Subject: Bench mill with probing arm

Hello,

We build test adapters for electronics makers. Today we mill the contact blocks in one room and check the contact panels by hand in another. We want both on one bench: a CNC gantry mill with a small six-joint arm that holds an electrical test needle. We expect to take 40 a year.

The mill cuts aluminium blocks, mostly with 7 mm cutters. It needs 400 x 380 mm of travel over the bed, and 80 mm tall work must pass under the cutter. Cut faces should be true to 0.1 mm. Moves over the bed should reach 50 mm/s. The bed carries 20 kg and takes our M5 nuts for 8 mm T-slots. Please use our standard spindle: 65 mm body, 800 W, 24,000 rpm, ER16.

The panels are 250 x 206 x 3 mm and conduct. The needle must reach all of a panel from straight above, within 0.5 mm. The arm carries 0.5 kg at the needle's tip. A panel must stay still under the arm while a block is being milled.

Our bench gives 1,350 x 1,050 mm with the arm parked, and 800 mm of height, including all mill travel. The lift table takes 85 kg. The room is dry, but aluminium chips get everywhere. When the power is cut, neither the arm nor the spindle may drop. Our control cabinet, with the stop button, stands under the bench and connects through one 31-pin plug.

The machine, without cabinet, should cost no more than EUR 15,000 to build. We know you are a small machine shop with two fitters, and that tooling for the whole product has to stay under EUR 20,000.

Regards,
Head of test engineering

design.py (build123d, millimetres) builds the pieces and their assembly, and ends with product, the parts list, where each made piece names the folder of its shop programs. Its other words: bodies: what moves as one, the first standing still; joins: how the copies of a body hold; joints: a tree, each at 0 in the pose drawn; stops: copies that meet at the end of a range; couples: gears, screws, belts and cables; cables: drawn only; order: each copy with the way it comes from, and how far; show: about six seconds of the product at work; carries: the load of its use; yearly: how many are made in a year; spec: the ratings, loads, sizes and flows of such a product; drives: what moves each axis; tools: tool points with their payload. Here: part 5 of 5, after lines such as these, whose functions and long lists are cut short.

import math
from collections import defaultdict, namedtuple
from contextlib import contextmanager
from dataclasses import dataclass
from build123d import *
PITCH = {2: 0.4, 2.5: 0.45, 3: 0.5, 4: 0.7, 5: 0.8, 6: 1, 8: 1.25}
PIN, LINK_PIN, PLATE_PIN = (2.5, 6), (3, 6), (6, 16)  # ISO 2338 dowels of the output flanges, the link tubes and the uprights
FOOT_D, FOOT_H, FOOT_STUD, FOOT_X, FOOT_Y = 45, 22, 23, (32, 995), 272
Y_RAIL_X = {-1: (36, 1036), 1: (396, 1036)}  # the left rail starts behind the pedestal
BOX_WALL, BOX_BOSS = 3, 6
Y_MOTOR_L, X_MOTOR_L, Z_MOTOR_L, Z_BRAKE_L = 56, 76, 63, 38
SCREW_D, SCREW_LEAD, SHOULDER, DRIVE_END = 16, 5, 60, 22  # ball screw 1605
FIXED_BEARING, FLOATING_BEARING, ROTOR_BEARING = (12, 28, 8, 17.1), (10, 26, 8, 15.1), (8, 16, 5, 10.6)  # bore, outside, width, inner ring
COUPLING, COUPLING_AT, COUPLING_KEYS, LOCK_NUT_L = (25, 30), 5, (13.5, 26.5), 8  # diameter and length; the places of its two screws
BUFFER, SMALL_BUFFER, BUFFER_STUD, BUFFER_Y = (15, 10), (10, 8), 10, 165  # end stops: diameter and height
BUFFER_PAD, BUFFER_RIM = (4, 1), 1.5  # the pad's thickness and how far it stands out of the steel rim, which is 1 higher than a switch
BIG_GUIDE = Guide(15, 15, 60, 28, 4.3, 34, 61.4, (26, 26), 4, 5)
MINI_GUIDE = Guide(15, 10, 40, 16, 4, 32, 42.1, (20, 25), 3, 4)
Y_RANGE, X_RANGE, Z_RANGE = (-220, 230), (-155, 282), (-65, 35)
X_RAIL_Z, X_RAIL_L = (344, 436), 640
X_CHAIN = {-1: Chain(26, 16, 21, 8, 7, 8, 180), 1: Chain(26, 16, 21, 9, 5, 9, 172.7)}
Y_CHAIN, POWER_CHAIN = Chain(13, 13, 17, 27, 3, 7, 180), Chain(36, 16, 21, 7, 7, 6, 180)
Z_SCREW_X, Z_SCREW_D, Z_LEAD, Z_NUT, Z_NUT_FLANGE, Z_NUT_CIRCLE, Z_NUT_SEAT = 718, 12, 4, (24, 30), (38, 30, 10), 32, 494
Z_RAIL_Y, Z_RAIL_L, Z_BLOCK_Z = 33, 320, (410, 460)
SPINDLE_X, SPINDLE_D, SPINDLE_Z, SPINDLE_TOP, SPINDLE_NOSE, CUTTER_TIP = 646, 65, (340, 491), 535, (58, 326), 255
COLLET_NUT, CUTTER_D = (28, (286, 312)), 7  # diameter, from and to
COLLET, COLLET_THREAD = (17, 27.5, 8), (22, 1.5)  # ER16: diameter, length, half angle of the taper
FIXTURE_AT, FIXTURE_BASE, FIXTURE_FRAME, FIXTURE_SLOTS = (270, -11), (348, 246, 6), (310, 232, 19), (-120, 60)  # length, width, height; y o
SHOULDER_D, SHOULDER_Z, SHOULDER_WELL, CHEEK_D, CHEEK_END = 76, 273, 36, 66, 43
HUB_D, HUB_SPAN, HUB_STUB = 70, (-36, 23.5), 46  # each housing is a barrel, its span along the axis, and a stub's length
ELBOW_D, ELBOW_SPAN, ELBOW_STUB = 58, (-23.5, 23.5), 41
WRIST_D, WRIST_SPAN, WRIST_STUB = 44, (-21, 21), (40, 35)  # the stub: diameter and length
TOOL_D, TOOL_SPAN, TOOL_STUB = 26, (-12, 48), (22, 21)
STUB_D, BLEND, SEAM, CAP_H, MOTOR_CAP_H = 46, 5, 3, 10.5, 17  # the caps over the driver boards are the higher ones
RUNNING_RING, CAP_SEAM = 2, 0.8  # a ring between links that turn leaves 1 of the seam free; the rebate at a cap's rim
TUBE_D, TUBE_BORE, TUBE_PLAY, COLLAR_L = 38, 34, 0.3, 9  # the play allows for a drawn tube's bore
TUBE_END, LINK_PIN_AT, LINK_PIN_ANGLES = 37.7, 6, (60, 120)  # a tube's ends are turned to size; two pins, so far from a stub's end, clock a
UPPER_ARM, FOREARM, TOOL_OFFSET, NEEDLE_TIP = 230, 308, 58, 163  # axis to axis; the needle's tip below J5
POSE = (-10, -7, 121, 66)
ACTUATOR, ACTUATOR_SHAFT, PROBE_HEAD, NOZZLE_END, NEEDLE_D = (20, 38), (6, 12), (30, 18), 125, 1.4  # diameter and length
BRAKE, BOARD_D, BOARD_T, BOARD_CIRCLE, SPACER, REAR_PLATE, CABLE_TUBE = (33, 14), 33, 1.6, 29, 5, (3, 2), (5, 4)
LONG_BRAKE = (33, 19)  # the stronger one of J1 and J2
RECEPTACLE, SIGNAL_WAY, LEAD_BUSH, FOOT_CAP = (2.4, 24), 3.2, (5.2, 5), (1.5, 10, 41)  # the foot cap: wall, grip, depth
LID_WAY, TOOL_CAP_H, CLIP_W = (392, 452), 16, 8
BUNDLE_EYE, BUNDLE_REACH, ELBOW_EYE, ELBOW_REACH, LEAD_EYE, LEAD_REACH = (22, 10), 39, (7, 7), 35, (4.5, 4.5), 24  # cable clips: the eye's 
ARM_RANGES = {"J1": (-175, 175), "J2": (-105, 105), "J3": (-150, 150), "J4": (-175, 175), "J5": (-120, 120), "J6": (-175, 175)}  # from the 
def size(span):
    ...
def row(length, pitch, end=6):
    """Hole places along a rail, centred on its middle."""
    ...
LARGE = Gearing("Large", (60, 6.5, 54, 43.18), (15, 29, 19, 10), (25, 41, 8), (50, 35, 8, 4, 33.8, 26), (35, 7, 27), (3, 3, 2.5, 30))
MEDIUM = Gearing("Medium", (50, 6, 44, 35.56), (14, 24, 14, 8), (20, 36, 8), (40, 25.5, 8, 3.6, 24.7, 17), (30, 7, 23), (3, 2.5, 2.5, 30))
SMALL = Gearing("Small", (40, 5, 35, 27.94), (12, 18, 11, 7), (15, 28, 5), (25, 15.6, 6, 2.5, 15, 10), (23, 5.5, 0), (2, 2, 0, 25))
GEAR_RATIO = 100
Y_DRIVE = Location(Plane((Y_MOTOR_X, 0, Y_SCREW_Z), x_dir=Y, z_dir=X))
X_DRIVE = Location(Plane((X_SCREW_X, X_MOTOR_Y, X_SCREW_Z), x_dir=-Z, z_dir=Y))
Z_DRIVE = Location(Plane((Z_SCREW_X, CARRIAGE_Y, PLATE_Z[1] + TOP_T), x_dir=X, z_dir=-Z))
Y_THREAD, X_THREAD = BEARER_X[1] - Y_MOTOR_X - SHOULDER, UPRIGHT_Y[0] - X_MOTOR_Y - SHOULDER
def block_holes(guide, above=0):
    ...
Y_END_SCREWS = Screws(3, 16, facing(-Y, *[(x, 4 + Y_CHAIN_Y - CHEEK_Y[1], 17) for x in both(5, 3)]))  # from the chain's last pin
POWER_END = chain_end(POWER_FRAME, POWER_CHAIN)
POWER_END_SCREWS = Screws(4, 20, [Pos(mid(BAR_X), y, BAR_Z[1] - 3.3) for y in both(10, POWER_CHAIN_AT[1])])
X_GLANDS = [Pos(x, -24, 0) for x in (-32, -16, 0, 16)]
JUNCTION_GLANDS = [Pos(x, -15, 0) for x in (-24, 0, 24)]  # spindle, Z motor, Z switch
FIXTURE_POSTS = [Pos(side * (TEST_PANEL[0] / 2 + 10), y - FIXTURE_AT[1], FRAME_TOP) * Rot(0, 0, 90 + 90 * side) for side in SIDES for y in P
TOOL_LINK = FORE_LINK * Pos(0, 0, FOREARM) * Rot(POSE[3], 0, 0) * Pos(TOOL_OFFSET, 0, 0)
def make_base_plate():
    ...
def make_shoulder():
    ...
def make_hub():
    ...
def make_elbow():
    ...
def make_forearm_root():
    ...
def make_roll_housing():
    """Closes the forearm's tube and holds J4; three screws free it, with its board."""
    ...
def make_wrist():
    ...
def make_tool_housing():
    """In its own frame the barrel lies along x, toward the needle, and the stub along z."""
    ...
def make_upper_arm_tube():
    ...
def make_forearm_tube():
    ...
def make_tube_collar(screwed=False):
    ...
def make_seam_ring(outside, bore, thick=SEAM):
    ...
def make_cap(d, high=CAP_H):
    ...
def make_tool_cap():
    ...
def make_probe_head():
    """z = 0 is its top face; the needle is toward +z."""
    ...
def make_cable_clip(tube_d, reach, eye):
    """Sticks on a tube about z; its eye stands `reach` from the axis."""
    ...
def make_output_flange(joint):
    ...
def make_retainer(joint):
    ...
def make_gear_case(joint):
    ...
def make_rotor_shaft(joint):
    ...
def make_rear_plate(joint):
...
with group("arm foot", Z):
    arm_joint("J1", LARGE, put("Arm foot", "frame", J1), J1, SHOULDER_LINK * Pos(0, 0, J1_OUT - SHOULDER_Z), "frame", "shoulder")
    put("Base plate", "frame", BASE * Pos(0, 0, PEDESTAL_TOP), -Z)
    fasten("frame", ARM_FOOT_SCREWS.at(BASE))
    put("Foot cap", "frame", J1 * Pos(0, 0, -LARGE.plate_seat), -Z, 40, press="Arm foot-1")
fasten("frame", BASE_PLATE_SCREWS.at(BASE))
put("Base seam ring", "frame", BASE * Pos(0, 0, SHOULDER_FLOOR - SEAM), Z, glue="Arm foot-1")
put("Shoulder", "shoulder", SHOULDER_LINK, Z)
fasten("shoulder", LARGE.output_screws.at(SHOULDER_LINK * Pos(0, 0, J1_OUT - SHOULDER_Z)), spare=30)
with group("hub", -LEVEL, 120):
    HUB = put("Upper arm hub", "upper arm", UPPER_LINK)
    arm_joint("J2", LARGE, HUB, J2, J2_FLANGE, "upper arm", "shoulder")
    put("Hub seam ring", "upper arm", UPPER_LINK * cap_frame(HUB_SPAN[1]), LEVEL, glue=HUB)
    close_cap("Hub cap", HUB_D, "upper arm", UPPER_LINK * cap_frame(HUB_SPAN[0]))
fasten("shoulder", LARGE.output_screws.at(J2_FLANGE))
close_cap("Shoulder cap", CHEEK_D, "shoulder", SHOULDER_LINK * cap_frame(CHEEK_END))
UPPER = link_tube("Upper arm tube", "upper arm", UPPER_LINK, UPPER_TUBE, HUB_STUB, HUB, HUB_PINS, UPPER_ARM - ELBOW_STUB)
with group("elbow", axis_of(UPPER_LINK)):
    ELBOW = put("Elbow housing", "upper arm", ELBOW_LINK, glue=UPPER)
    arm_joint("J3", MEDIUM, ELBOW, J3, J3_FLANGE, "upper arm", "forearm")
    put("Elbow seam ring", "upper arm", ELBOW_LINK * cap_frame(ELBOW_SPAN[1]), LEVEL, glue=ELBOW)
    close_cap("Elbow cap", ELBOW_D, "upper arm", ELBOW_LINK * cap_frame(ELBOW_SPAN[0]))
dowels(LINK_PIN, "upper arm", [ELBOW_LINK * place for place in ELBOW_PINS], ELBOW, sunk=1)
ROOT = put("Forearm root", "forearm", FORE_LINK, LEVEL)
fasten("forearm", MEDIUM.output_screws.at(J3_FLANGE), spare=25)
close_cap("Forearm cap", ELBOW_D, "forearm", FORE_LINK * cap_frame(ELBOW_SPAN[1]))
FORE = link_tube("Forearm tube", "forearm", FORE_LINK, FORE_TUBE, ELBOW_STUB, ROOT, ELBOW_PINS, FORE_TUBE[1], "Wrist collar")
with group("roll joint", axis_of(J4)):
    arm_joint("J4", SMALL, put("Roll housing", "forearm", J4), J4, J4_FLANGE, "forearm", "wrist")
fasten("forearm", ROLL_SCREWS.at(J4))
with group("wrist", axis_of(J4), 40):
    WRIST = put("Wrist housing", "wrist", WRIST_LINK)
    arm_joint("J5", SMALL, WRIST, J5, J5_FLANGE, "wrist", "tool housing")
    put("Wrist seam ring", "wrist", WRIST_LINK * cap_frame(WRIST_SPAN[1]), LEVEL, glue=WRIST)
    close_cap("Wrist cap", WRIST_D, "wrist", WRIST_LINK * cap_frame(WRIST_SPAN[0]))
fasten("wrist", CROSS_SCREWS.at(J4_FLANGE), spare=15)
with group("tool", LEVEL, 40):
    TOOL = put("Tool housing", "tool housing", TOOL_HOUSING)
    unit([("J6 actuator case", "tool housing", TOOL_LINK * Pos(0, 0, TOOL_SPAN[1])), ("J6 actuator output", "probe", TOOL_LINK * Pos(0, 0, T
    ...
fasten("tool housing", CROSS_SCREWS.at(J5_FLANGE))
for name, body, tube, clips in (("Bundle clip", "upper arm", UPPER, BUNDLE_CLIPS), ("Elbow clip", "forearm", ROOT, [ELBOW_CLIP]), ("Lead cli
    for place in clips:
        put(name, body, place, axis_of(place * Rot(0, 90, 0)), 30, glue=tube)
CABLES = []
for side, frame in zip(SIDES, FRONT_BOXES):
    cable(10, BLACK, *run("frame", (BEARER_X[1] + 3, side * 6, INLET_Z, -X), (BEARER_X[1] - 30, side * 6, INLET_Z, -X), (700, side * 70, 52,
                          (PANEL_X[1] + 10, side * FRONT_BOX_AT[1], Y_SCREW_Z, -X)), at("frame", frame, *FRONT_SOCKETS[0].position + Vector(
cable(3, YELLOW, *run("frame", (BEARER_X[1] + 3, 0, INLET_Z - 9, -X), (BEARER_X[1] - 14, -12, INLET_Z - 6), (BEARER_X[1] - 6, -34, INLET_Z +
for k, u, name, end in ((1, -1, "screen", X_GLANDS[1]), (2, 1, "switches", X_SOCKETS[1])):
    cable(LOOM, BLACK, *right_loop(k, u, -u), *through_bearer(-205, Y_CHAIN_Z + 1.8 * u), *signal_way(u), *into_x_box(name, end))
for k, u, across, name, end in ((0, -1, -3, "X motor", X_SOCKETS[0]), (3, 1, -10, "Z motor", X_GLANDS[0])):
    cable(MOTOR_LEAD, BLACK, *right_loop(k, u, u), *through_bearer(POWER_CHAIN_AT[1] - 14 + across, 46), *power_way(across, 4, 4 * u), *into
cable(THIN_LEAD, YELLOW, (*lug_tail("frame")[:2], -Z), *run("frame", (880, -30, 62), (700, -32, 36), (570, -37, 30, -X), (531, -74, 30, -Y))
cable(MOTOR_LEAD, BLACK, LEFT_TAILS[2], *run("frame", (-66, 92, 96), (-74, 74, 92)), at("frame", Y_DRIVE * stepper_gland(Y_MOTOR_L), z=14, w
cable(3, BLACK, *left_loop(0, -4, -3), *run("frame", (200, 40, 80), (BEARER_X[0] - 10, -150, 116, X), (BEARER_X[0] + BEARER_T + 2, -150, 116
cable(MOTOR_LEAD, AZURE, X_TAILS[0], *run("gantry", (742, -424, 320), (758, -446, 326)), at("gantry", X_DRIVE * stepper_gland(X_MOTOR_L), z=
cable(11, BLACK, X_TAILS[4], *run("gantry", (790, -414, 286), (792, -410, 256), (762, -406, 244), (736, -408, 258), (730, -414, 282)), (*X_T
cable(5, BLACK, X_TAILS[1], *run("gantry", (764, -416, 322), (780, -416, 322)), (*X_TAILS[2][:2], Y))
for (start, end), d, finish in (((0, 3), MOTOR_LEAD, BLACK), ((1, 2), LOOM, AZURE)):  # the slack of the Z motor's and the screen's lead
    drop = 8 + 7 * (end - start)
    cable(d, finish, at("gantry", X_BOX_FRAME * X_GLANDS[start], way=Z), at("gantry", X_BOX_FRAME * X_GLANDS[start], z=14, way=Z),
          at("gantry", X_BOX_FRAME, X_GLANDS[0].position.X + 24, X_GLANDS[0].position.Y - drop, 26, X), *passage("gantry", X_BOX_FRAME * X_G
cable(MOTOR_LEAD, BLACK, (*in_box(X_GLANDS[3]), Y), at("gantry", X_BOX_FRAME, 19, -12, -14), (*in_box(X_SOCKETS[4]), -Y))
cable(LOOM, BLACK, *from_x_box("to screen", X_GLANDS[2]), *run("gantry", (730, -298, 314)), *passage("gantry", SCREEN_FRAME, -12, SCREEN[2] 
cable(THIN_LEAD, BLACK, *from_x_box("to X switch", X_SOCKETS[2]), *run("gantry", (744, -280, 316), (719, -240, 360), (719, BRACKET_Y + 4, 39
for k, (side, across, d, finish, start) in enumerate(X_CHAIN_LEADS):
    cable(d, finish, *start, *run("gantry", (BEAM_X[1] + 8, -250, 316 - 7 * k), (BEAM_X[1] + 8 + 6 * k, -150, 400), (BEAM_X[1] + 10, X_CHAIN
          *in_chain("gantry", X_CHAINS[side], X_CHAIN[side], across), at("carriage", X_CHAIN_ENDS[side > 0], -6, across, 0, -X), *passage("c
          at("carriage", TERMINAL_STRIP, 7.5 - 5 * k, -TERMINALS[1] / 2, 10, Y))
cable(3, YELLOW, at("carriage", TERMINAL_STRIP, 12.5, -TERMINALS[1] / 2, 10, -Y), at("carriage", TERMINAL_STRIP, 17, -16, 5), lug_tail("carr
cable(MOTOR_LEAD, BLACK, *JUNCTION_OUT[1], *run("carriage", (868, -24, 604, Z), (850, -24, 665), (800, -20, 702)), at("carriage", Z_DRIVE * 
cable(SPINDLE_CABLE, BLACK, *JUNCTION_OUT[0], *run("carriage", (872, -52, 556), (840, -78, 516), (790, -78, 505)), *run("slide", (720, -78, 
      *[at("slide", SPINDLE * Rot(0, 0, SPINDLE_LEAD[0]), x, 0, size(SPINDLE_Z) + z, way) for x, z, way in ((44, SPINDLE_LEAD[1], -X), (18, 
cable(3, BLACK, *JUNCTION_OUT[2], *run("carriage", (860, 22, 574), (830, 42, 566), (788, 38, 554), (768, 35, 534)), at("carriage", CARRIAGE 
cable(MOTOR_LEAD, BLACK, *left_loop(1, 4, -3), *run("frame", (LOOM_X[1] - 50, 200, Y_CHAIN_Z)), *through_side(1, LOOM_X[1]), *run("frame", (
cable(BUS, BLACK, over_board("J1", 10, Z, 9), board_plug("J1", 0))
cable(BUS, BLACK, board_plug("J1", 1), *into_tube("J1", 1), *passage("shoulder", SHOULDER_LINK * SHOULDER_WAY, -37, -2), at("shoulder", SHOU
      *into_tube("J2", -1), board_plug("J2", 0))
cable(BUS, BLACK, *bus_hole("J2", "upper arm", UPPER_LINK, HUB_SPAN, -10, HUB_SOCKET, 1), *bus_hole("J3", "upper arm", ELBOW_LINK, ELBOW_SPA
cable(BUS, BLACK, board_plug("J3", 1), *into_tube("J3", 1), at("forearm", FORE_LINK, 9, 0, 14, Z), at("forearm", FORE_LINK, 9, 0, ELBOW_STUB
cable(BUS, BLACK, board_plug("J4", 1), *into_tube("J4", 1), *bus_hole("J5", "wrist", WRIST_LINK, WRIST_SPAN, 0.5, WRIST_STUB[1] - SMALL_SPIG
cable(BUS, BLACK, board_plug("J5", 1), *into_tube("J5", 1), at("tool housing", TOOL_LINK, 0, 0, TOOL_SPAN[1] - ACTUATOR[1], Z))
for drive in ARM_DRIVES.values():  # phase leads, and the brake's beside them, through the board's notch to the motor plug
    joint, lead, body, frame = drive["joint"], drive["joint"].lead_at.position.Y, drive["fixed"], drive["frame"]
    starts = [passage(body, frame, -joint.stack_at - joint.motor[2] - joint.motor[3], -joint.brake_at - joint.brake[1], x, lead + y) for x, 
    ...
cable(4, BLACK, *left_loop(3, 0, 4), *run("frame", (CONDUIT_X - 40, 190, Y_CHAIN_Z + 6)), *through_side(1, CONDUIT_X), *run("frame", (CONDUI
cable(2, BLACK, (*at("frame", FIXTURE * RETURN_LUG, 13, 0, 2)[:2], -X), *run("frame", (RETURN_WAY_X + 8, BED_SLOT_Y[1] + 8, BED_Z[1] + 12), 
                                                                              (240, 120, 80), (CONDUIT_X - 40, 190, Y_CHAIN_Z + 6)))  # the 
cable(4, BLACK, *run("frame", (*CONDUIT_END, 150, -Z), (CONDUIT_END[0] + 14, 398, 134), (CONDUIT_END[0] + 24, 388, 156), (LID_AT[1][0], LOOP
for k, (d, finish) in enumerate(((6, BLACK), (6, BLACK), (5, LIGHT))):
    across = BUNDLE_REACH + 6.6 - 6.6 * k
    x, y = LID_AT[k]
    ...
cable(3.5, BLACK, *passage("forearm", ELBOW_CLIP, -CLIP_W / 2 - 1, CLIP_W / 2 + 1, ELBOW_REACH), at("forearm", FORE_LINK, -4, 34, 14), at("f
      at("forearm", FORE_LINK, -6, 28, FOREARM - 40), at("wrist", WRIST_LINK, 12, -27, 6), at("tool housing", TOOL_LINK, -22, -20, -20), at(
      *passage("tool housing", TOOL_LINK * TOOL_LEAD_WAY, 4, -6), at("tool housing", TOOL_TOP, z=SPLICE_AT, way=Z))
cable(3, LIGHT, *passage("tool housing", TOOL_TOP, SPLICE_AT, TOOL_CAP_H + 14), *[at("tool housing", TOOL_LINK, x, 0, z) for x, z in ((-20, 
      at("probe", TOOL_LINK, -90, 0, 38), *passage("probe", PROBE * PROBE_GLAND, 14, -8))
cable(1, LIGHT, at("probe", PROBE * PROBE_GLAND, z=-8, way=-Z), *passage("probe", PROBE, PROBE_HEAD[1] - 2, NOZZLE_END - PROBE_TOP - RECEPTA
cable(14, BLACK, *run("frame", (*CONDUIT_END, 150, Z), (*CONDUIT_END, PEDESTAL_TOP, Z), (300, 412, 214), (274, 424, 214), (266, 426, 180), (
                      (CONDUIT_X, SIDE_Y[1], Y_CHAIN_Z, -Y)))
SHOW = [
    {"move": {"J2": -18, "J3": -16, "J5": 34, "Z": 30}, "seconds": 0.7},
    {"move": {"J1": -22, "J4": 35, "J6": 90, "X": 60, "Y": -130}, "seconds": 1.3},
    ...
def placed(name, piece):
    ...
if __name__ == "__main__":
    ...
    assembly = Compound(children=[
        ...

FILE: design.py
        *placed("Motor plug", make_board_plug(5, 1)),  # Motor plug
        *placed("Base plate", make_base_plate()),  # Base plate
        *placed("Foot cap", make_foot_cap()),  # Foot cap
        *placed("Base seam ring", make_seam_ring(SHOULDER_D + 1, LARGE.ring[0] + 2, RUNNING_RING)),  # Base seam ring
        *placed("Shoulder", make_shoulder()),  # Shoulder
        *placed("Upper arm hub", make_hub()),  # Upper arm hub
        *placed("Hub seam ring", make_seam_ring(HUB_D, LARGE.ring[0] + 1, RUNNING_RING)),  # Hub seam ring
        *placed("Hub cap", make_cap(HUB_D, MOTOR_CAP_H + LONG_BRAKE[1] - BRAKE[1])),  # Hub cap
        *placed("Shoulder cap", make_cap(CHEEK_D)),  # Shoulder cap
        *placed("Upper arm tube", make_upper_arm_tube()),  # Upper arm tube
        *placed("Tube seam ring", make_seam_ring(STUB_D, TUBE_END + 0.2)),  # Tube seam ring
        *placed("Tube collar", make_tube_collar()),  # Tube collar
        *placed("Elbow housing", make_elbow()),  # Elbow housing
        *placed("Medium rotor shaft", make_rotor_shaft(MEDIUM)),  # Medium rotor shaft
        *placed("Medium stator", make_stator(MEDIUM)),  # Medium stator
        *placed("Medium windings", make_windings(MEDIUM)),  # Medium windings
        *placed("Medium rotor", make_rotor(MEDIUM)),  # Medium rotor
        *placed("Medium rear plate", make_rear_plate(MEDIUM)),  # Medium rear plate
        *placed("Medium wave generator", make_wave_generator(MEDIUM)),  # Medium wave generator
        *placed("Medium circular spline", make_circular_spline(MEDIUM)),  # Medium circular spline
        *placed("Medium output flange", make_output_flange(MEDIUM)),  # Medium output flange
        *placed("Medium O-ring", make_o_ring(MEDIUM)),  # Medium O-ring
        *placed("Medium retainer", make_retainer(MEDIUM)),  # Medium retainer
        *placed("Medium roller outer ring", make_roller_ring(MEDIUM, inner=False)),  # Medium roller outer ring
        *placed("Medium roller inner ring", make_roller_ring(MEDIUM, inner=True)),  # Medium roller inner ring
        *placed("Medium gear case", make_gear_case(MEDIUM)),  # Medium gear case
        *placed("Medium flexspline", make_flexspline(MEDIUM)),  # Medium flexspline
        *placed("Medium cable tube", make_cable_tube(MEDIUM)),  # Medium cable tube
        *placed("Elbow seam ring", make_seam_ring(ELBOW_D, MEDIUM.ring[0] + 1, RUNNING_RING)),  # Elbow seam ring
        *placed("Elbow cap", make_cap(ELBOW_D, MOTOR_CAP_H)),  # Elbow cap
        *placed("Forearm cap", make_cap(ELBOW_D)),  # Forearm cap
        *placed("Forearm root", make_forearm_root()),  # Forearm root
        *placed("Forearm tube", make_forearm_tube()),  # Forearm tube
        *placed("Wrist collar", make_tube_collar(screwed=True)),  # Wrist collar
        *placed("Roll housing", make_roll_housing()),  # Roll housing
        *placed("Small rotor shaft", make_rotor_shaft(SMALL)),  # Small rotor shaft
        *placed("Small stator", make_stator(SMALL)),  # Small stator
        *placed("Small windings", make_windings(SMALL)),  # Small windings
        *placed("Small rotor", make_rotor(SMALL)),  # Small rotor
        *placed("Small rear plate", make_rear_plate(SMALL)),  # Small rear plate
        *placed("Small wave generator", make_wave_generator(SMALL)),  # Small wave generator
        *placed("Small circular spline", make_circular_spline(SMALL)),  # Small circular spline
        *placed("Small output flange", make_output_flange(SMALL)),  # Small output flange
        *placed("Small O-ring", make_o_ring(SMALL)),  # Small O-ring
        *placed("Small retainer", make_retainer(SMALL)),  # Small retainer
        *placed("Small roller outer ring", make_roller_ring(SMALL, inner=False)),  # Small roller outer ring
        *placed("Small roller inner ring", make_roller_ring(SMALL, inner=True)),  # Small roller inner ring
        *placed("Small gear case", make_gear_case(SMALL)),  # Small gear case
        *placed("Small flexspline", make_flexspline(SMALL)),  # Small flexspline
        *placed("Small cable tube", make_cable_tube(SMALL)),  # Small cable tube
        *placed("Wrist housing", make_wrist()),  # Wrist housing
        *placed("Wrist seam ring", make_seam_ring(WRIST_D, SMALL.ring[0] + 0.2)),  # Wrist seam ring
        *placed("Wrist cap", make_cap(WRIST_D, MOTOR_CAP_H)),  # Wrist cap
        *placed("Tool housing", make_tool_housing()),  # Tool housing
        *placed("J6 actuator case", make_actuator_case()),  # J6 actuator case
        *placed("J6 actuator output", make_actuator_output()),  # J6 actuator output
        *placed("Tool seam ring", make_seam_ring(TOOL_D, ACTUATOR[0] - 3)),  # Tool seam ring
        *placed("Tool cap", make_tool_cap()),  # Tool cap
        *placed("Gland M6", make_gland(6)),  # Gland M6
        *placed("Probe head", make_probe_head()),  # Probe head
        *placed("Needle receptacle", make_needle_receptacle()),  # Needle receptacle
        *placed("Needle", make_needle()),  # Needle
        *placed("Lead bush", make_ring(LEAD_BUSH[0] + 0.2, 3.5, (-LEAD_BUSH[1], 0))),  # Lead bush
        *placed("Bundle clip", make_cable_clip(TUBE_D, BUNDLE_REACH, BUNDLE_EYE)),  # Bundle clip
        *placed("Elbow clip", make_cable_clip(ELBOW_D, ELBOW_REACH, ELBOW_EYE)),  # Elbow clip
        *placed("Lead clip", make_cable_clip(TUBE_D, LEAD_REACH, LEAD_EYE)),  # Lead clip
        *placed("Countersunk screw M2.5x5", make_sunk_screw(2.5, 5)),  # Countersunk screw M2.5x5
        *placed("Countersunk screw M3x8", make_sunk_screw(3, 8)),  # Countersunk screw M3x8
        *placed("Countersunk screw M3x12", make_sunk_screw(3, 12)),  # Countersunk screw M3x12
        *placed("Countersunk screw M4x10", make_sunk_screw(4, 10)),  # Countersunk screw M4x10
        *placed("Countersunk screw M4x14", make_sunk_screw(4, 14)),  # Countersunk screw M4x14
        *placed("Countersunk screw M4x16", make_sunk_screw(4, 16)),  # Countersunk screw M4x16
        *placed("Countersunk screw M5x16", make_sunk_screw(5, 16)),  # Countersunk screw M5x16
        *placed("Screw M2x8", make_screw(2, 8)),  # Screw M2x8
        *placed("Screw M2x10", make_screw(2, 10)),  # Screw M2x10
        *placed("Screw M2x25", make_screw(2, 25)),  # Screw M2x25
        *placed("Screw M2x30", make_screw(2, 30)),  # Screw M2x30
        *placed("Screw M2.5x6", make_screw(2.5, 6)),  # Screw M2.5x6
        *placed("Screw M2.5x8", make_screw(2.5, 8)),  # Screw M2.5x8
        *placed("Screw M2.5x10", make_screw(2.5, 10)),  # Screw M2.5x10
        *placed("Screw M3x8", make_screw(3, 8)),  # Screw M3x8
        *placed("Screw M3x10", make_screw(3, 10)),  # Screw M3x10
        *placed("Screw M3x12", make_screw(3, 12)),  # Screw M3x12
        *placed("Screw M3x16", make_screw(3, 16)),  # Screw M3x16
        *placed("Screw M3x30", make_screw(3, 30)),  # Screw M3x30
        *placed("Screw M4x8", make_screw(4, 8)),  # Screw M4x8
        *placed("Screw M4x10", make_screw(4, 10)),  # Screw M4x10
        *placed("Screw M4x12", make_screw(4, 12)),  # Screw M4x12
        *placed("Screw M4x14", make_screw(4, 14)),  # Screw M4x14
        *placed("Screw M4x20", make_screw(4, 20)),  # Screw M4x20
        *placed("Screw M4x25", make_screw(4, 25)),  # Screw M4x25
        *placed("Screw M4x35", make_screw(4, 35)),  # Screw M4x35
        *placed("Screw M4x50", make_screw(4, 50)),  # Screw M4x50
        *placed("Screw M5x10", make_screw(5, 10)),  # Screw M5x10
        *placed("Screw M5x14", make_screw(5, 14)),  # Screw M5x14
        *placed("Screw M5x16", make_screw(5, 16)),  # Screw M5x16
        *placed("Screw M5x20", make_screw(5, 20)),  # Screw M5x20
        *placed("Screw M5x25", make_screw(5, 25)),  # Screw M5x25
        *placed("Screw M5x30", make_screw(5, 30)),  # Screw M5x30
        *placed("Screw M5x35", make_screw(5, 35)),  # Screw M5x35
        *placed("Screw M5x40", make_screw(5, 40)),  # Screw M5x40
        *placed("Screw M5x45", make_screw(5, 45)),  # Screw M5x45
        *placed("Screw M5x50", make_screw(5, 50)),  # Screw M5x50
        *placed("Screw M6x25", make_screw(6, 25)),  # Screw M6x25
        *placed("Screw M6x30", make_screw(6, 30)),  # Screw M6x30
        *placed("Screw M6x35", make_screw(6, 35)),  # Screw M6x35
        *placed("Set screw M3x8", make_stud(3, 8, socket=1.5)),  # Set screw M3x8
        *placed("Dowel 2.5x6", make_pin(PIN)),  # Dowel 2.5x6
        *placed("Dowel 3x6", make_pin(LINK_PIN)),  # Dowel 3x6
        *placed("Dowel 6x16", make_pin(PLATE_PIN)),  # Dowel 6x16
    ])

ALU, EXTRUSION, SHEET, STAINLESS, NBR, NYLON = "aluminium 6061-T6", "aluminium 6063-T6", "aluminium 5052-H32", "stainless steel 303", "rubber NBR", "PA12"
SILVER, GREY, DARK, BLUE, PALE = "aluminium", "#85868a paint", "#3f4144 paint", "#a9c9dc plastic", "#e2e3e4 plastic"


def made(name, material=ALU, finish=SILVER, **more):
    return {name: {"folder": name.lower().replace(" ", "_").replace("-", "_"), "material": material, "finish": finish, **more}}


def bought(label, parts, material="steel", finish="bright steel"):
    """The pieces of one unit: {name: grams, or its whole entry}."""
    return {name: {"bought": label, "material": material, "finish": finish, **(entry if isinstance(entry, dict) else {"grams": entry})} for name, entry in parts.items()}


def threads(male, d, pitch, places, start, end):
    return [{"male": male, "d": d, "pitch": pitch, "from": rounded((place * Pos(0, 0, start)).position), "to": rounded((place * Pos(0, 0, end)).position)} for place in places]


def guide_pieces(rail, carriage, guide, length):
    mini = guide == MINI_GUIDE
    label = f"profile rail and carriage {'miniature 15, standard' if mini else '15, standard'}, {length} long, {4.61 if mini else 11.4} kN" + ", tapped from below" * (not mini)
    tapped = {} if mini else {"threads": threads(False, 5, PITCH[5], [Pos(x, 0, 0) for x in row(length, guide.pitch)], 0, 9)}
    return bought(label, {rail: {"grams": round(length * (1.06 if mini else 1.45)), **tapped},
                          carriage: {"grams": 59 if mini else 180, "threads": threads(False, guide.m, PITCH[guide.m], block_holes(guide), 0, -guide.deep)}}, "bearing steel", "ground steel")

def screw_pieces(axis, length, motor, torque, grams):
    end = SHOULDER - 2 * FIXED_BEARING[2]
    return {**bought(f"ball screw and preloaded nut 16 x 5, thread {length} long, 13.5 kN",
                     {axis + " ball screw": {"grams": round(1.45 * length + 45), "threads": threads(True, 12, 1, [Pos()], end - LOCK_NUT_L - 0.5, end + 1)}, axis + " ball nut": 220}, "bearing steel"),
            **bought(f"hybrid stepper motor NEMA 23 with cable gland, {motor} long, shaft 8, 2.8 A, {torque} N m",
                     {axis + " motor caps": {"grams": 140, "material": "die-cast aluminium", "finish": SILVER}, axis + " motor stator": {"grams": grams, "finish": "black paint"}, axis + " motor shaft": 9})}


def bearing_pieces(name, label):
    return {f"{name} {ring} ring": {"bought": label} for ring in ("outer", "inner")}


def joint_pieces(joint, gear, gear_grams, roller, roller_grams, motor, motor_grams):
    kind = joint.name + " "
    return {**made(kind + "output flange", "aluminium 7075-T6"), **made(kind + "retainer"), **made(kind + "gear case", finish=GREY), **made(kind + "rotor shaft", STAINLESS, "stainless steel"),
            **made(kind + "rear plate"), **made(kind + "cable tube", "stainless steel 304", "stainless steel"),
            **bought("strain wave reducer, cup component set " + gear, dict(zip((kind + "circular spline", kind + "flexspline", kind + "wave generator"), gear_grams))),
            **bought("crossed roller bearing " + roller, dict(zip((kind + "roller outer ring", kind + "roller inner ring"), roller_grams)), "bearing steel", "ground steel"),
            **bought("frameless torque motor " + motor, {kind + "stator": motor_grams[0], kind + "windings": {"grams": motor_grams[1], "material": "copper, potted", "finish": "copper"},
                                                         kind + "rotor": {"grams": motor_grams[2], "finish": "nickel"}}, "laminated silicon steel", "steel"),
            kind + "O-ring": {"bought": f"ORING {joint.flange[0] - 2}x1"}}


def buffer_piece(name, d, high, m, stud, load, grams):
    return bought(f"rubber foot with stud {d} x {high}, M{m} x {stud}, {load} kg", {name: {"grams": grams, "threads": threads(True, m, PITCH[m], [Pos()], 0, stud)}}, "rubber", "black rubber")


def stop_pieces(name, d, high, grams):
    return bought(f"steel stop bolt {d} x {high - BUFFER_PAD[1]}, M4 x {BUFFER_STUD}, 5 kN, with a polyurethane pad that stands {BUFFER_PAD[1]} proud",
                  {name + " bolt": {"grams": grams, "threads": threads(True, 4, PITCH[4], [Pos()], 0, BUFFER_STUD)}, name: {"grams": 0.3, "material": "TPU", "finish": "black rubber"}}, finish="zinc steel")


def chain_piece(name, chain):
    links, radius = chain.lower + chain.bend + chain.upper, chain.pitch / 2 / math.sin(math.radians(chain.turn / 2 / chain.bend))
    label = f"drag chain {chain.high - 5} x {chain.wide - 5}, pitch {chain.pitch}, R{radius:.0f}, {links} links"
    return bought(label, {name: round(links * chain.pitch * (chain.wide + chain.high) / 215)}, "PA6", "black plastic")


PIECES = {}
for name in ("Right side member", "Left side member", "Lower cross member", "Upper cross member", "Inner bed plank", "Right bed plank", "Left bed plank", "Beam", "Z column", "Upper arm tube", "Forearm tube",
             "Chain shelf"):
    PIECES |= made(name, EXTRUSION)
for name in ("Corner post", "Front connector box", "Mount foot", "Y motor mount", "X motor mount", "Bearing cover", "Nut housing", "Right carriage cheek", "Left carriage cheek", "Right upright",
             "Left upright", "Connector box", "Screen case", "Screen bracket", "Carriage plate", "Top plate", "Z end block", "Z slide", "Spindle plate", "Spindle clamp", "Junction box",
             "Z flag", "Fixture base", "Fixture frame", "Pedestal lid", "Base plate", "Arm foot", "Tube collar", "Wrist collar", "Tool housing"):
    PIECES |= made(name)
for name in ("Front bearer", "Rear bearer", "Cross bar", "Chain tray"):
    PIECES |= made(name, finish=DARK)
for name in ("Shoulder", "Upper arm hub", "Elbow housing", "Forearm root", "Roll housing", "Wrist housing"):
    PIECES |= made(name, finish=GREY)
for name in ("Hub cap", "Shoulder cap", "Elbow cap", "Forearm cap", "Wrist cap"):
    PIECES |= made(name, NYLON, BLUE)
for name in ("Base seam ring", "Hub seam ring", "Elbow seam ring", "Tube seam ring", "Wrist seam ring", "Tool seam ring"):
    PIECES |= made(name, NBR, "black rubber")
PIECES |= made("Tool cap", finish="#8fb7d3 paint")
for name in PLACES:
    if " M" in name and "crew" in name:
        standard = {"Screw": "ISO4762", "Countersunk": "ISO10642", "Set": "ISO4026"}[name.split()[0]]
        PIECES[name] = {"bought": f"{standard} {name.split()[-1]}", "finish": "blackened steel" if " M3" in name else "zinc steel"}
    elif name.startswith("Dowel"):
        PIECES[name] = {"bought": f"ISO2338 {name.split()[-1]}"}
for name, m, places, depth in (("Connector box", 8, X_GLANDS, BOX_WALL), ("Junction box", 8, JUNCTION_GLANDS[1:], BOX_WALL),
                               ("Fixture frame", 6, [Pos(0, 0, -FIXTURE_BASE[2]) * place for place in FIXTURE_POSTS], 12), ("Tool cap", 6, [Pos(0, 0, TOOL_CAP_H)], 6)):
    PIECES[name]["threads"] = threads(False, m, PITCH[m], places, 0, -depth)
PIECES |= {
    **made("Front panel", SHEET, DARK), **made("Pedestal", EXTRUSION, "#9a9b9d paint"), **made("Bundle clip", NYLON, PALE), **made("Elbow clip", NYLON, PALE), **made("Lead clip", NYLON, PALE),
    **made("Probe head", STAINLESS, "stainless steel"), **made("Clamp finger", "stainless steel 304", "stainless steel"), **made("Driver board", "FR4", "green plastic"),
    **made("Block shim", "stainless steel 304", "stainless steel"),
    **made("Test panel", SHEET, "nickel"), **bought("aluminium block 6061, stepped, 117 x 150 x 65", {"Workpiece": {"grams": 2750, "prop": True}}, "aluminium", SILVER),
    **guide_pieces("Right Y rail", "Right Y block", BIG_GUIDE, size(Y_RAIL_X[-1])), **guide_pieces("Left Y rail", "Left Y block", BIG_GUIDE, size(Y_RAIL_X[1])),
    **guide_pieces("X rail", "X block", MINI_GUIDE, X_RAIL_L), **guide_pieces("Z rail", "Z block", MINI_GUIDE, Z_RAIL_L),
    **screw_pieces("Y", Y_THREAD, Y_MOTOR_L, 1.2, 550), **screw_pieces("X", X_THREAD, X_MOTOR_L, 1.9, 865),
    **bought(f"ball screw stepper motor NEMA 23, 1.2 N m, 2.8 A, detent 0.05 N m, screw 12 x 4, {Z_THREAD} long, preloaded nut, closed spring-applied brake 0.5 N m, 24 V 5 W, at the rear",
             {"Z motor caps": {"grams": 140, "material": "die-cast aluminium", "finish": SILVER}, "Z motor stator": {"grams": 620, "finish": "black paint"}, "Z motor brake": {"grams": 300, "finish": "black paint"}, "Z ball screw": 230, "Z ball nut": 130}),
    **bought("angular contact ball bearing 7001-2RS, sealed and greased, 12 x 28 x 8", {"Fixed bearing outer ring": 14, "Fixed bearing inner ring": 7}, "bearing steel"),
    **bearing_pieces("Floating bearing", "BEARING 6000"), **bearing_pieces("Rotor bearing", "BEARING 688"),
    **bought("flanged ball bearing F688-ZZ, 8 x 16 x 5", {"Front bearing outer ring": 3, "Front bearing inner ring": 1.4}, "bearing steel"),
    **bought("lip seal 16 x 22 x 3, NBR", {"Screw seal": 1.3}, NBR, "black rubber"), **bought("polymer plain bush 5 x 6 x 5", {"Tube bush": 0.1}, "acetal (POM)", "grey plastic"),
    **bought("clamp-hub disc coupling 25 x 30, bores 8 and 10, 3 N m", {"Coupling": 32}, "aluminium", SILVER),
    **bought("bearing lock nut M12x1, 19 across flats, 8 high", {"Lock nut": {"grams": 11, "threads": threads(False, 12, 1, [Pos()], -LOCK_NUT_L, 0)}}, finish="blackened steel"),
    **bought("shaft circlip DIN 471 10 x 1, groove 9.6 x 1.1", {"Circlip": 0.4}, "spring steel", "blackened steel"),
    **buffer_piece("Foot", FOOT_D, FOOT_H, 8, FOOT_STUD, 95, 62), **stop_pieces("Buffer", *BUFFER, 11), **stop_pieces("Small buffer", *SMALL_BUFFER, 4),
    **bought("inductive proximity switch 24 x 16 x 8, top sensing, 4 mm on all metals, 24 V, normally closed", {"Home switch": 9}, "PBT", "black plastic"),
    **bought("inductive proximity switch 24 x 16 x 8, end sensing, 4 mm on all metals, 24 V, normally closed", {"Z home switch": 9}, "PBT", "black plastic"),
    **bought("earth ring terminal M4, toothed, crimped", {"Earth lug": 1}, "copper", "nickel"), **bought("ring terminal M4, toothed, crimped", {"Return lug": 1}, "copper", "nickel"),
    **bought("GX12 panel socket, long thread, 5 pins, 125 V, 5 A", {"Socket": {"grams": 6, "threads": threads(True, 12, 1, [Pos()], 0, 9.5)}}, "zinc alloy", "nickel"),
    **bought("hex lock nut M12x1, 14 across flats, 2 high", {"Socket nut": {"grams": 1, "threads": threads(False, 12, 1, [Pos()], 0, 2)}}, "brass", "nickel"),
    **bought("GX aviation plug GX12-5, 5 contacts, 5 mm cable, 125 V, 5 A", {"Plug": {"grams": 12, "threads": threads(False, 12, 1, [Pos()], 3.5, 8)}}, "zinc alloy", "nickel"),
    **bought("GX aviation plug GX12-5, overmoulded, 125 V, 5 A", {"Blue plug": {"grams": 12, "threads": threads(False, 12, 1, [Pos()], 3.5, 8)}}, "PVC", "#1f6fc4 plastic"),
    **bought("brass cable gland M8 x 1.25, cable 2 to 5 mm, IP68", {"Gland M8": {"grams": 6, "threads": threads(True, 8, PITCH[8], [Pos()], 0, -4)}}, "brass", "nickel"),
    **bought("brass cable gland M6 x 1, cable 2 to 3 mm, IP68", {"Gland M6": {"grams": 4, "threads": threads(True, 6, PITCH[6], [Pos()], 0, -4)}}, "brass", "nickel"),
    **bought("brass cable gland M16 x 1.5, cable 5 to 10 mm, IP68", {"Gland M16": {"grams": 20, "threads": threads(True, 16, 1.5, [Pos()], 0, -7)}}, "brass", "nickel"),
    **bought("gland lock nut M16x1.5, 19 across flats", {"Gland nut": {"grams": 3, "threads": threads(False, 16, 1.5, [Pos()], 0, 2.8)}}, "brass", "nickel"),
    **bought("membrane cable entry plate for a 60 x 28 opening, 8 leads", {"Cable entry plate": 14}, "rubber", "black rubber"),
    **chain_piece("Right X drag chain", X_CHAIN[-1]), **chain_piece("Left X drag chain", X_CHAIN[1]), **chain_piece("Y drag chain", Y_CHAIN), **chain_piece("Power drag chain", POWER_CHAIN),
    **bought("end bracket with tie comb for drag chain 11 x 21", {"X chain end": 3}, "PA6", "black plastic"),
    **bought("steel end bracket with tie comb for drag chain 11 x 31", {"Power chain end": {"grams": 42, "threads": threads(False, 4, PITCH[4], [POWER_END.inverse() * place for place in POWER_END_SCREWS.places], -16.7, -20)}}, finish="zinc steel"),
    **bought("side-mounted end bracket for drag chain 8 x 8", {"Y chain end": {"grams": 20, "threads": threads(False, 3, PITCH[3], Y_END_SCREWS.places, -10, -18)}}, "zinc alloy", "zinc steel"),
    **bought("low wire-to-board connector, pitch 1.8, 4 poles, keyed, pressed in from above, 5.5 A", {"Bus socket": 0.1, "Bus plug": 0.1}, "PA66", "black plastic"),
    **bought("low wire-to-board connector, pitch 1.8, 5 poles, keyed, pressed in from above, 5 A", {"Motor socket": 0.1, "Motor plug": 0.1}, "PA66", "black plastic"),
    **bought("touchscreen module 5 inch, 24 V 3 W, RS485, with adhesive gasket", {"Screen module": {"grams": 130, "finish": "black plastic"}, "Display": {"grams": 15, "finish": "#dfeaea plastic"}}, "glass"),
    **bought("motor spindle 65 mm, air-cooled, 110 V 800 W, 24000 rpm, ER16",
             {"Spindle body": {"grams": 2200, "finish": "stainless steel"}, "Spindle cap": {"grams": 120, "finish": "black plastic"},
              "Spindle shaft": {"grams": 110, "threads": threads(True, *COLLET_THREAD, [Pos(0, 0, -SPINDLE_Z[0])], COLLET_NUT[1][1] + 1, COLLET_NUT[1][0] + 7)}}),
    **bought("collet nut ER16, M22 x 1.5, 28 across", {"Collet nut": {"grams": 42, "threads": threads(False, *COLLET_THREAD, [Pos(0, 0, -SPINDLE_Z[0])], COLLET_NUT[1][1], COLLET_NUT[1][0] + 2)}},
             finish="blackened steel"),
    **bought("spring collet ER16, clamp range 6 to 7 mm", {"Collet": 24}, "spring steel"),
    **bought("end mill 7 mm, 3 flutes, HSS-Co", {"Cutter": 12}, "tool steel", "grey steel"),
    **bought("screw terminal block, 10 poles, 250 V, 10 A", {"Terminal strip": 18}, "PA66", "green plastic"),
    **bought("cable grommet for a 20 mm hole in 3 mm, bore 16", {"Grommet": 1}, "rubber", "black rubber"),
    **bought("cable grommet for a 20 mm hole in 2 mm, bore 16", {"Panel grommet": 1}, "rubber", "black rubber"),
    **bought("flanged cable bush for a 13 mm hole, bore 11, 40 long", {"Loom bush": 2.5}, "rubber", "black rubber"),
    **bought("cable bush for a 5.2 mm hole, bore 3.5", {"Lead bush": 0.1}, "rubber", "black rubber"),
    **bought("push-on end cap for 66 mm, 51 deep, pierced for a cable", {"Foot cap": 20}, "rubber", "black rubber"),
    **bought("flanged circular connector, 30 mm, 31 pins, earth first, 250 V, 7.5 A", {"Base connector": 70}, "aluminium", "nickel"),

    **bought("roll-in slot nut, T-slot 8, M5, 22 long", {"Slot nut": {"grams": 14, "threads": threads(False, 5, PITCH[5], [Pos()], 1.2, -6.4)}}, "mild steel", "zinc steel"),
    "Fixture post": {"bought": "ROD M6x35"}, "Post nut": {"bought": "ISO4032 M6"},
    **joint_pieces(LARGE, "17, short, 100 to 1, 16 N m", (65, 22, 45), "25 x 41 x 8, thin section, 3.8 kN", (29, 21), "50 x 8, bore 26, 48 V, 0.11 N m/A, 0.25 N m", (40, 43, 32)),
    **joint_pieces(MEDIUM, "14, short, 100 to 1, 7.8 N m", (42, 14, 28), "20 x 36 x 8, thin section, 3.1 kN", (24, 16), "40 x 8, bore 17, 48 V, 0.11 N m/A, 0.1 N m", (30, 27, 20)),
    **joint_pieces(SMALL, "11, short, 100 to 1, 3.5 N m", (23, 8, 16), "15 x 28 x 5, 1.4 kN", (9, 6), "25 x 6, bore 10, 48 V, 0.05 N m/A, 0.045 N m", (10, 7, 6)),
    **bought("spring-applied brake 0.14 N m, 42 V 2.1 W, bore 8, 33 x 14", {"Brake body": 58, "Brake disc": 7}, finish="zinc steel"),
    **bought("spring-applied brake 0.25 N m, 42 V 3.2 W, bore 8, 33 x 19", {"Long brake body": 80, "Long brake disc": 9}, finish="zinc steel"),
    **bought("ring magnet 24 x 8 x 1.5, magnetised across, neodymium", {"Rotor magnet": 4}, "neodymium", "nickel"),
    **bought("ring magnet 10 x 5 x 1.5, magnetised across, neodymium", {"Output magnet": 0.7}, "neodymium", "nickel"),
    **bought("round spacer M2 x 5, bore 2.2, outside 4, aluminium", {"Board spacer": 0.1}, "aluminium", SILVER),
    **bought("servo actuator 20 x 38 with gear, encoder and CAN driver, 24 to 48 V, 5 W, 0.4 N m", {"J6 actuator case": {"grams": 48, "finish": "black paint"}, "J6 actuator output": 5}),
    **bought("spring test probe 1.4 x 58 with its insulated receptacle", {"Needle": 0.6, "Needle receptacle": {"grams": 0.2, "finish": PALE}}, finish="nickel"),
}


def hinge(name, fixed, moving, frame, **more):
    return {"name": name, "type": "hinge", "on": fixed, "moves": moving, "at": rounded(frame.position), "axis": rounded(axis_of(frame)), **more}


# the Z motor's brake holds 785 N against the slide's 46 N
# name, the bodies, the screw's frame, lead, range, the two stops, thrust (rated, peak) and speed
LINEAR_AXES = [
    ("Y", "frame", "gantry", Y_DRIVE, SCREW_LEAD, Y_RANGE, (("Cross bar-1", "Buffer-1"), ("Cross bar-1", "Buffer-3")), (650, 1300), 60),
    ("X", "gantry", "carriage", X_DRIVE, SCREW_LEAD, X_RANGE, (("Carriage plate-1", "Buffer-5"), ("Buffer-6", "Left upright-1")), (1000, 2100), 60),
    ("Z", "carriage", "slide", Z_DRIVE * Rot(180, 0, 0), Z_LEAD, Z_RANGE, (("Z slide-1", "Small buffer-1"), ("Z slide-1", "Small buffer-2")), (800, 1600), 30),
]
# rated and peak; the drivers' 2.5 A give 0.275 N m at the large motors, and the gears pass on 70 %
ARM_TORQUE = {"J1": (16, 19), "J2": (16, 19), "J3": (7, 19), "J4": (3, 8), "J5": (3, 8)}
JOINTS, COUPLES, DRIVES, STOPS = [], [], [], []
for name, fixed, moving, frame, lead, travel, stops, (rated, peak), speed in LINEAR_AXES:
    JOINTS += [hinge(name, fixed, moving, frame, type="slide", range=list(travel)), hinge(name + " screw", fixed, name + " screw", frame)]
    COUPLES.append({"follows": name + " screw", "drive": name, "ratio": -360 / lead, "between": [name + " ball screw-1", name + " ball nut-1"], "unit": True})
    DRIVES.append({"joint": name, "by": [name + " motor stator-1", "Z ball screw-1" if name == "Z" else name + " motor shaft-1"], "rated": rated, "peak": peak, "speed": speed, **({"brake": True} if name == "Z" else {})})
    STOPS += [{"joint": name, "at": end, "between": list(pair)} for end, pair in zip(travel, stops)]
JOINTS.append(hinge("spindle", "slide", "spindle", SPINDLE))
DRIVES.append({"joint": "spindle", "by": ["Spindle body-1", "Spindle shaft-1"], "rated": 0.32, "peak": 0.5, "speed": 24000 * 6})
for name, drive in ARM_DRIVES.items():
    near, far = (drive["moving"], drive["fixed"]) if name == "J2" else (drive["fixed"], drive["moving"])  # J2's motor rides on the upper arm
    drawn = dict(zip(("J1", "J2", "J3", "J5"), POSE)).get(name, 0)
    JOINTS += [hinge(name, near, far, drive["frame"], range=[end - drawn for end in ARM_RANGES[name]]), hinge(name + " rotor", drive["fixed"], name + " rotor", drive["frame"])]
    COUPLES.append({"follows": name + " rotor", "drive": name, "ratio": GEAR_RATIO if name == "J2" else -GEAR_RATIO, "between": drive["gear"], "unit": True})
    DRIVES.append({"joint": name, "by": drive["motor"], "rated": ARM_TORQUE[name][0], "peak": ARM_TORQUE[name][1], "speed": 180, "brake": True})
JOINTS.append(hinge("J6", "tool housing", "probe", TOOL_LINK, range=list(ARM_RANGES["J6"])))
DRIVES.append({"joint": "J6", "by": ["J6 actuator case-1", "J6 actuator output-1"], "rated": 0.4, "peak": 0.8, "speed": 180})

product = {
    "name": "CNC gantry mill with cobot arm",
    "yearly": 40,
    "pieces": PIECES,
    "bodies": dict(BODIES),
    "joins": JOINS,
    "joints": JOINTS,
    "stops": STOPS,
    "couples": COUPLES,
    "drives": DRIVES,
    "tools": [{"on": "Probe head-1", "at": rounded((TOOL_LINK * Pos(0, 0, NEEDLE_TIP)).position), "payload_kg": 0.5}],
    "cables": CABLES,
    "order": ORDER,
    "show": SHOW,
    "carries": [{"on": ["Inner bed plank-1", "Inner bed plank-2"], "newtons": 200}],
    "spec": {"grams": 68000},
}
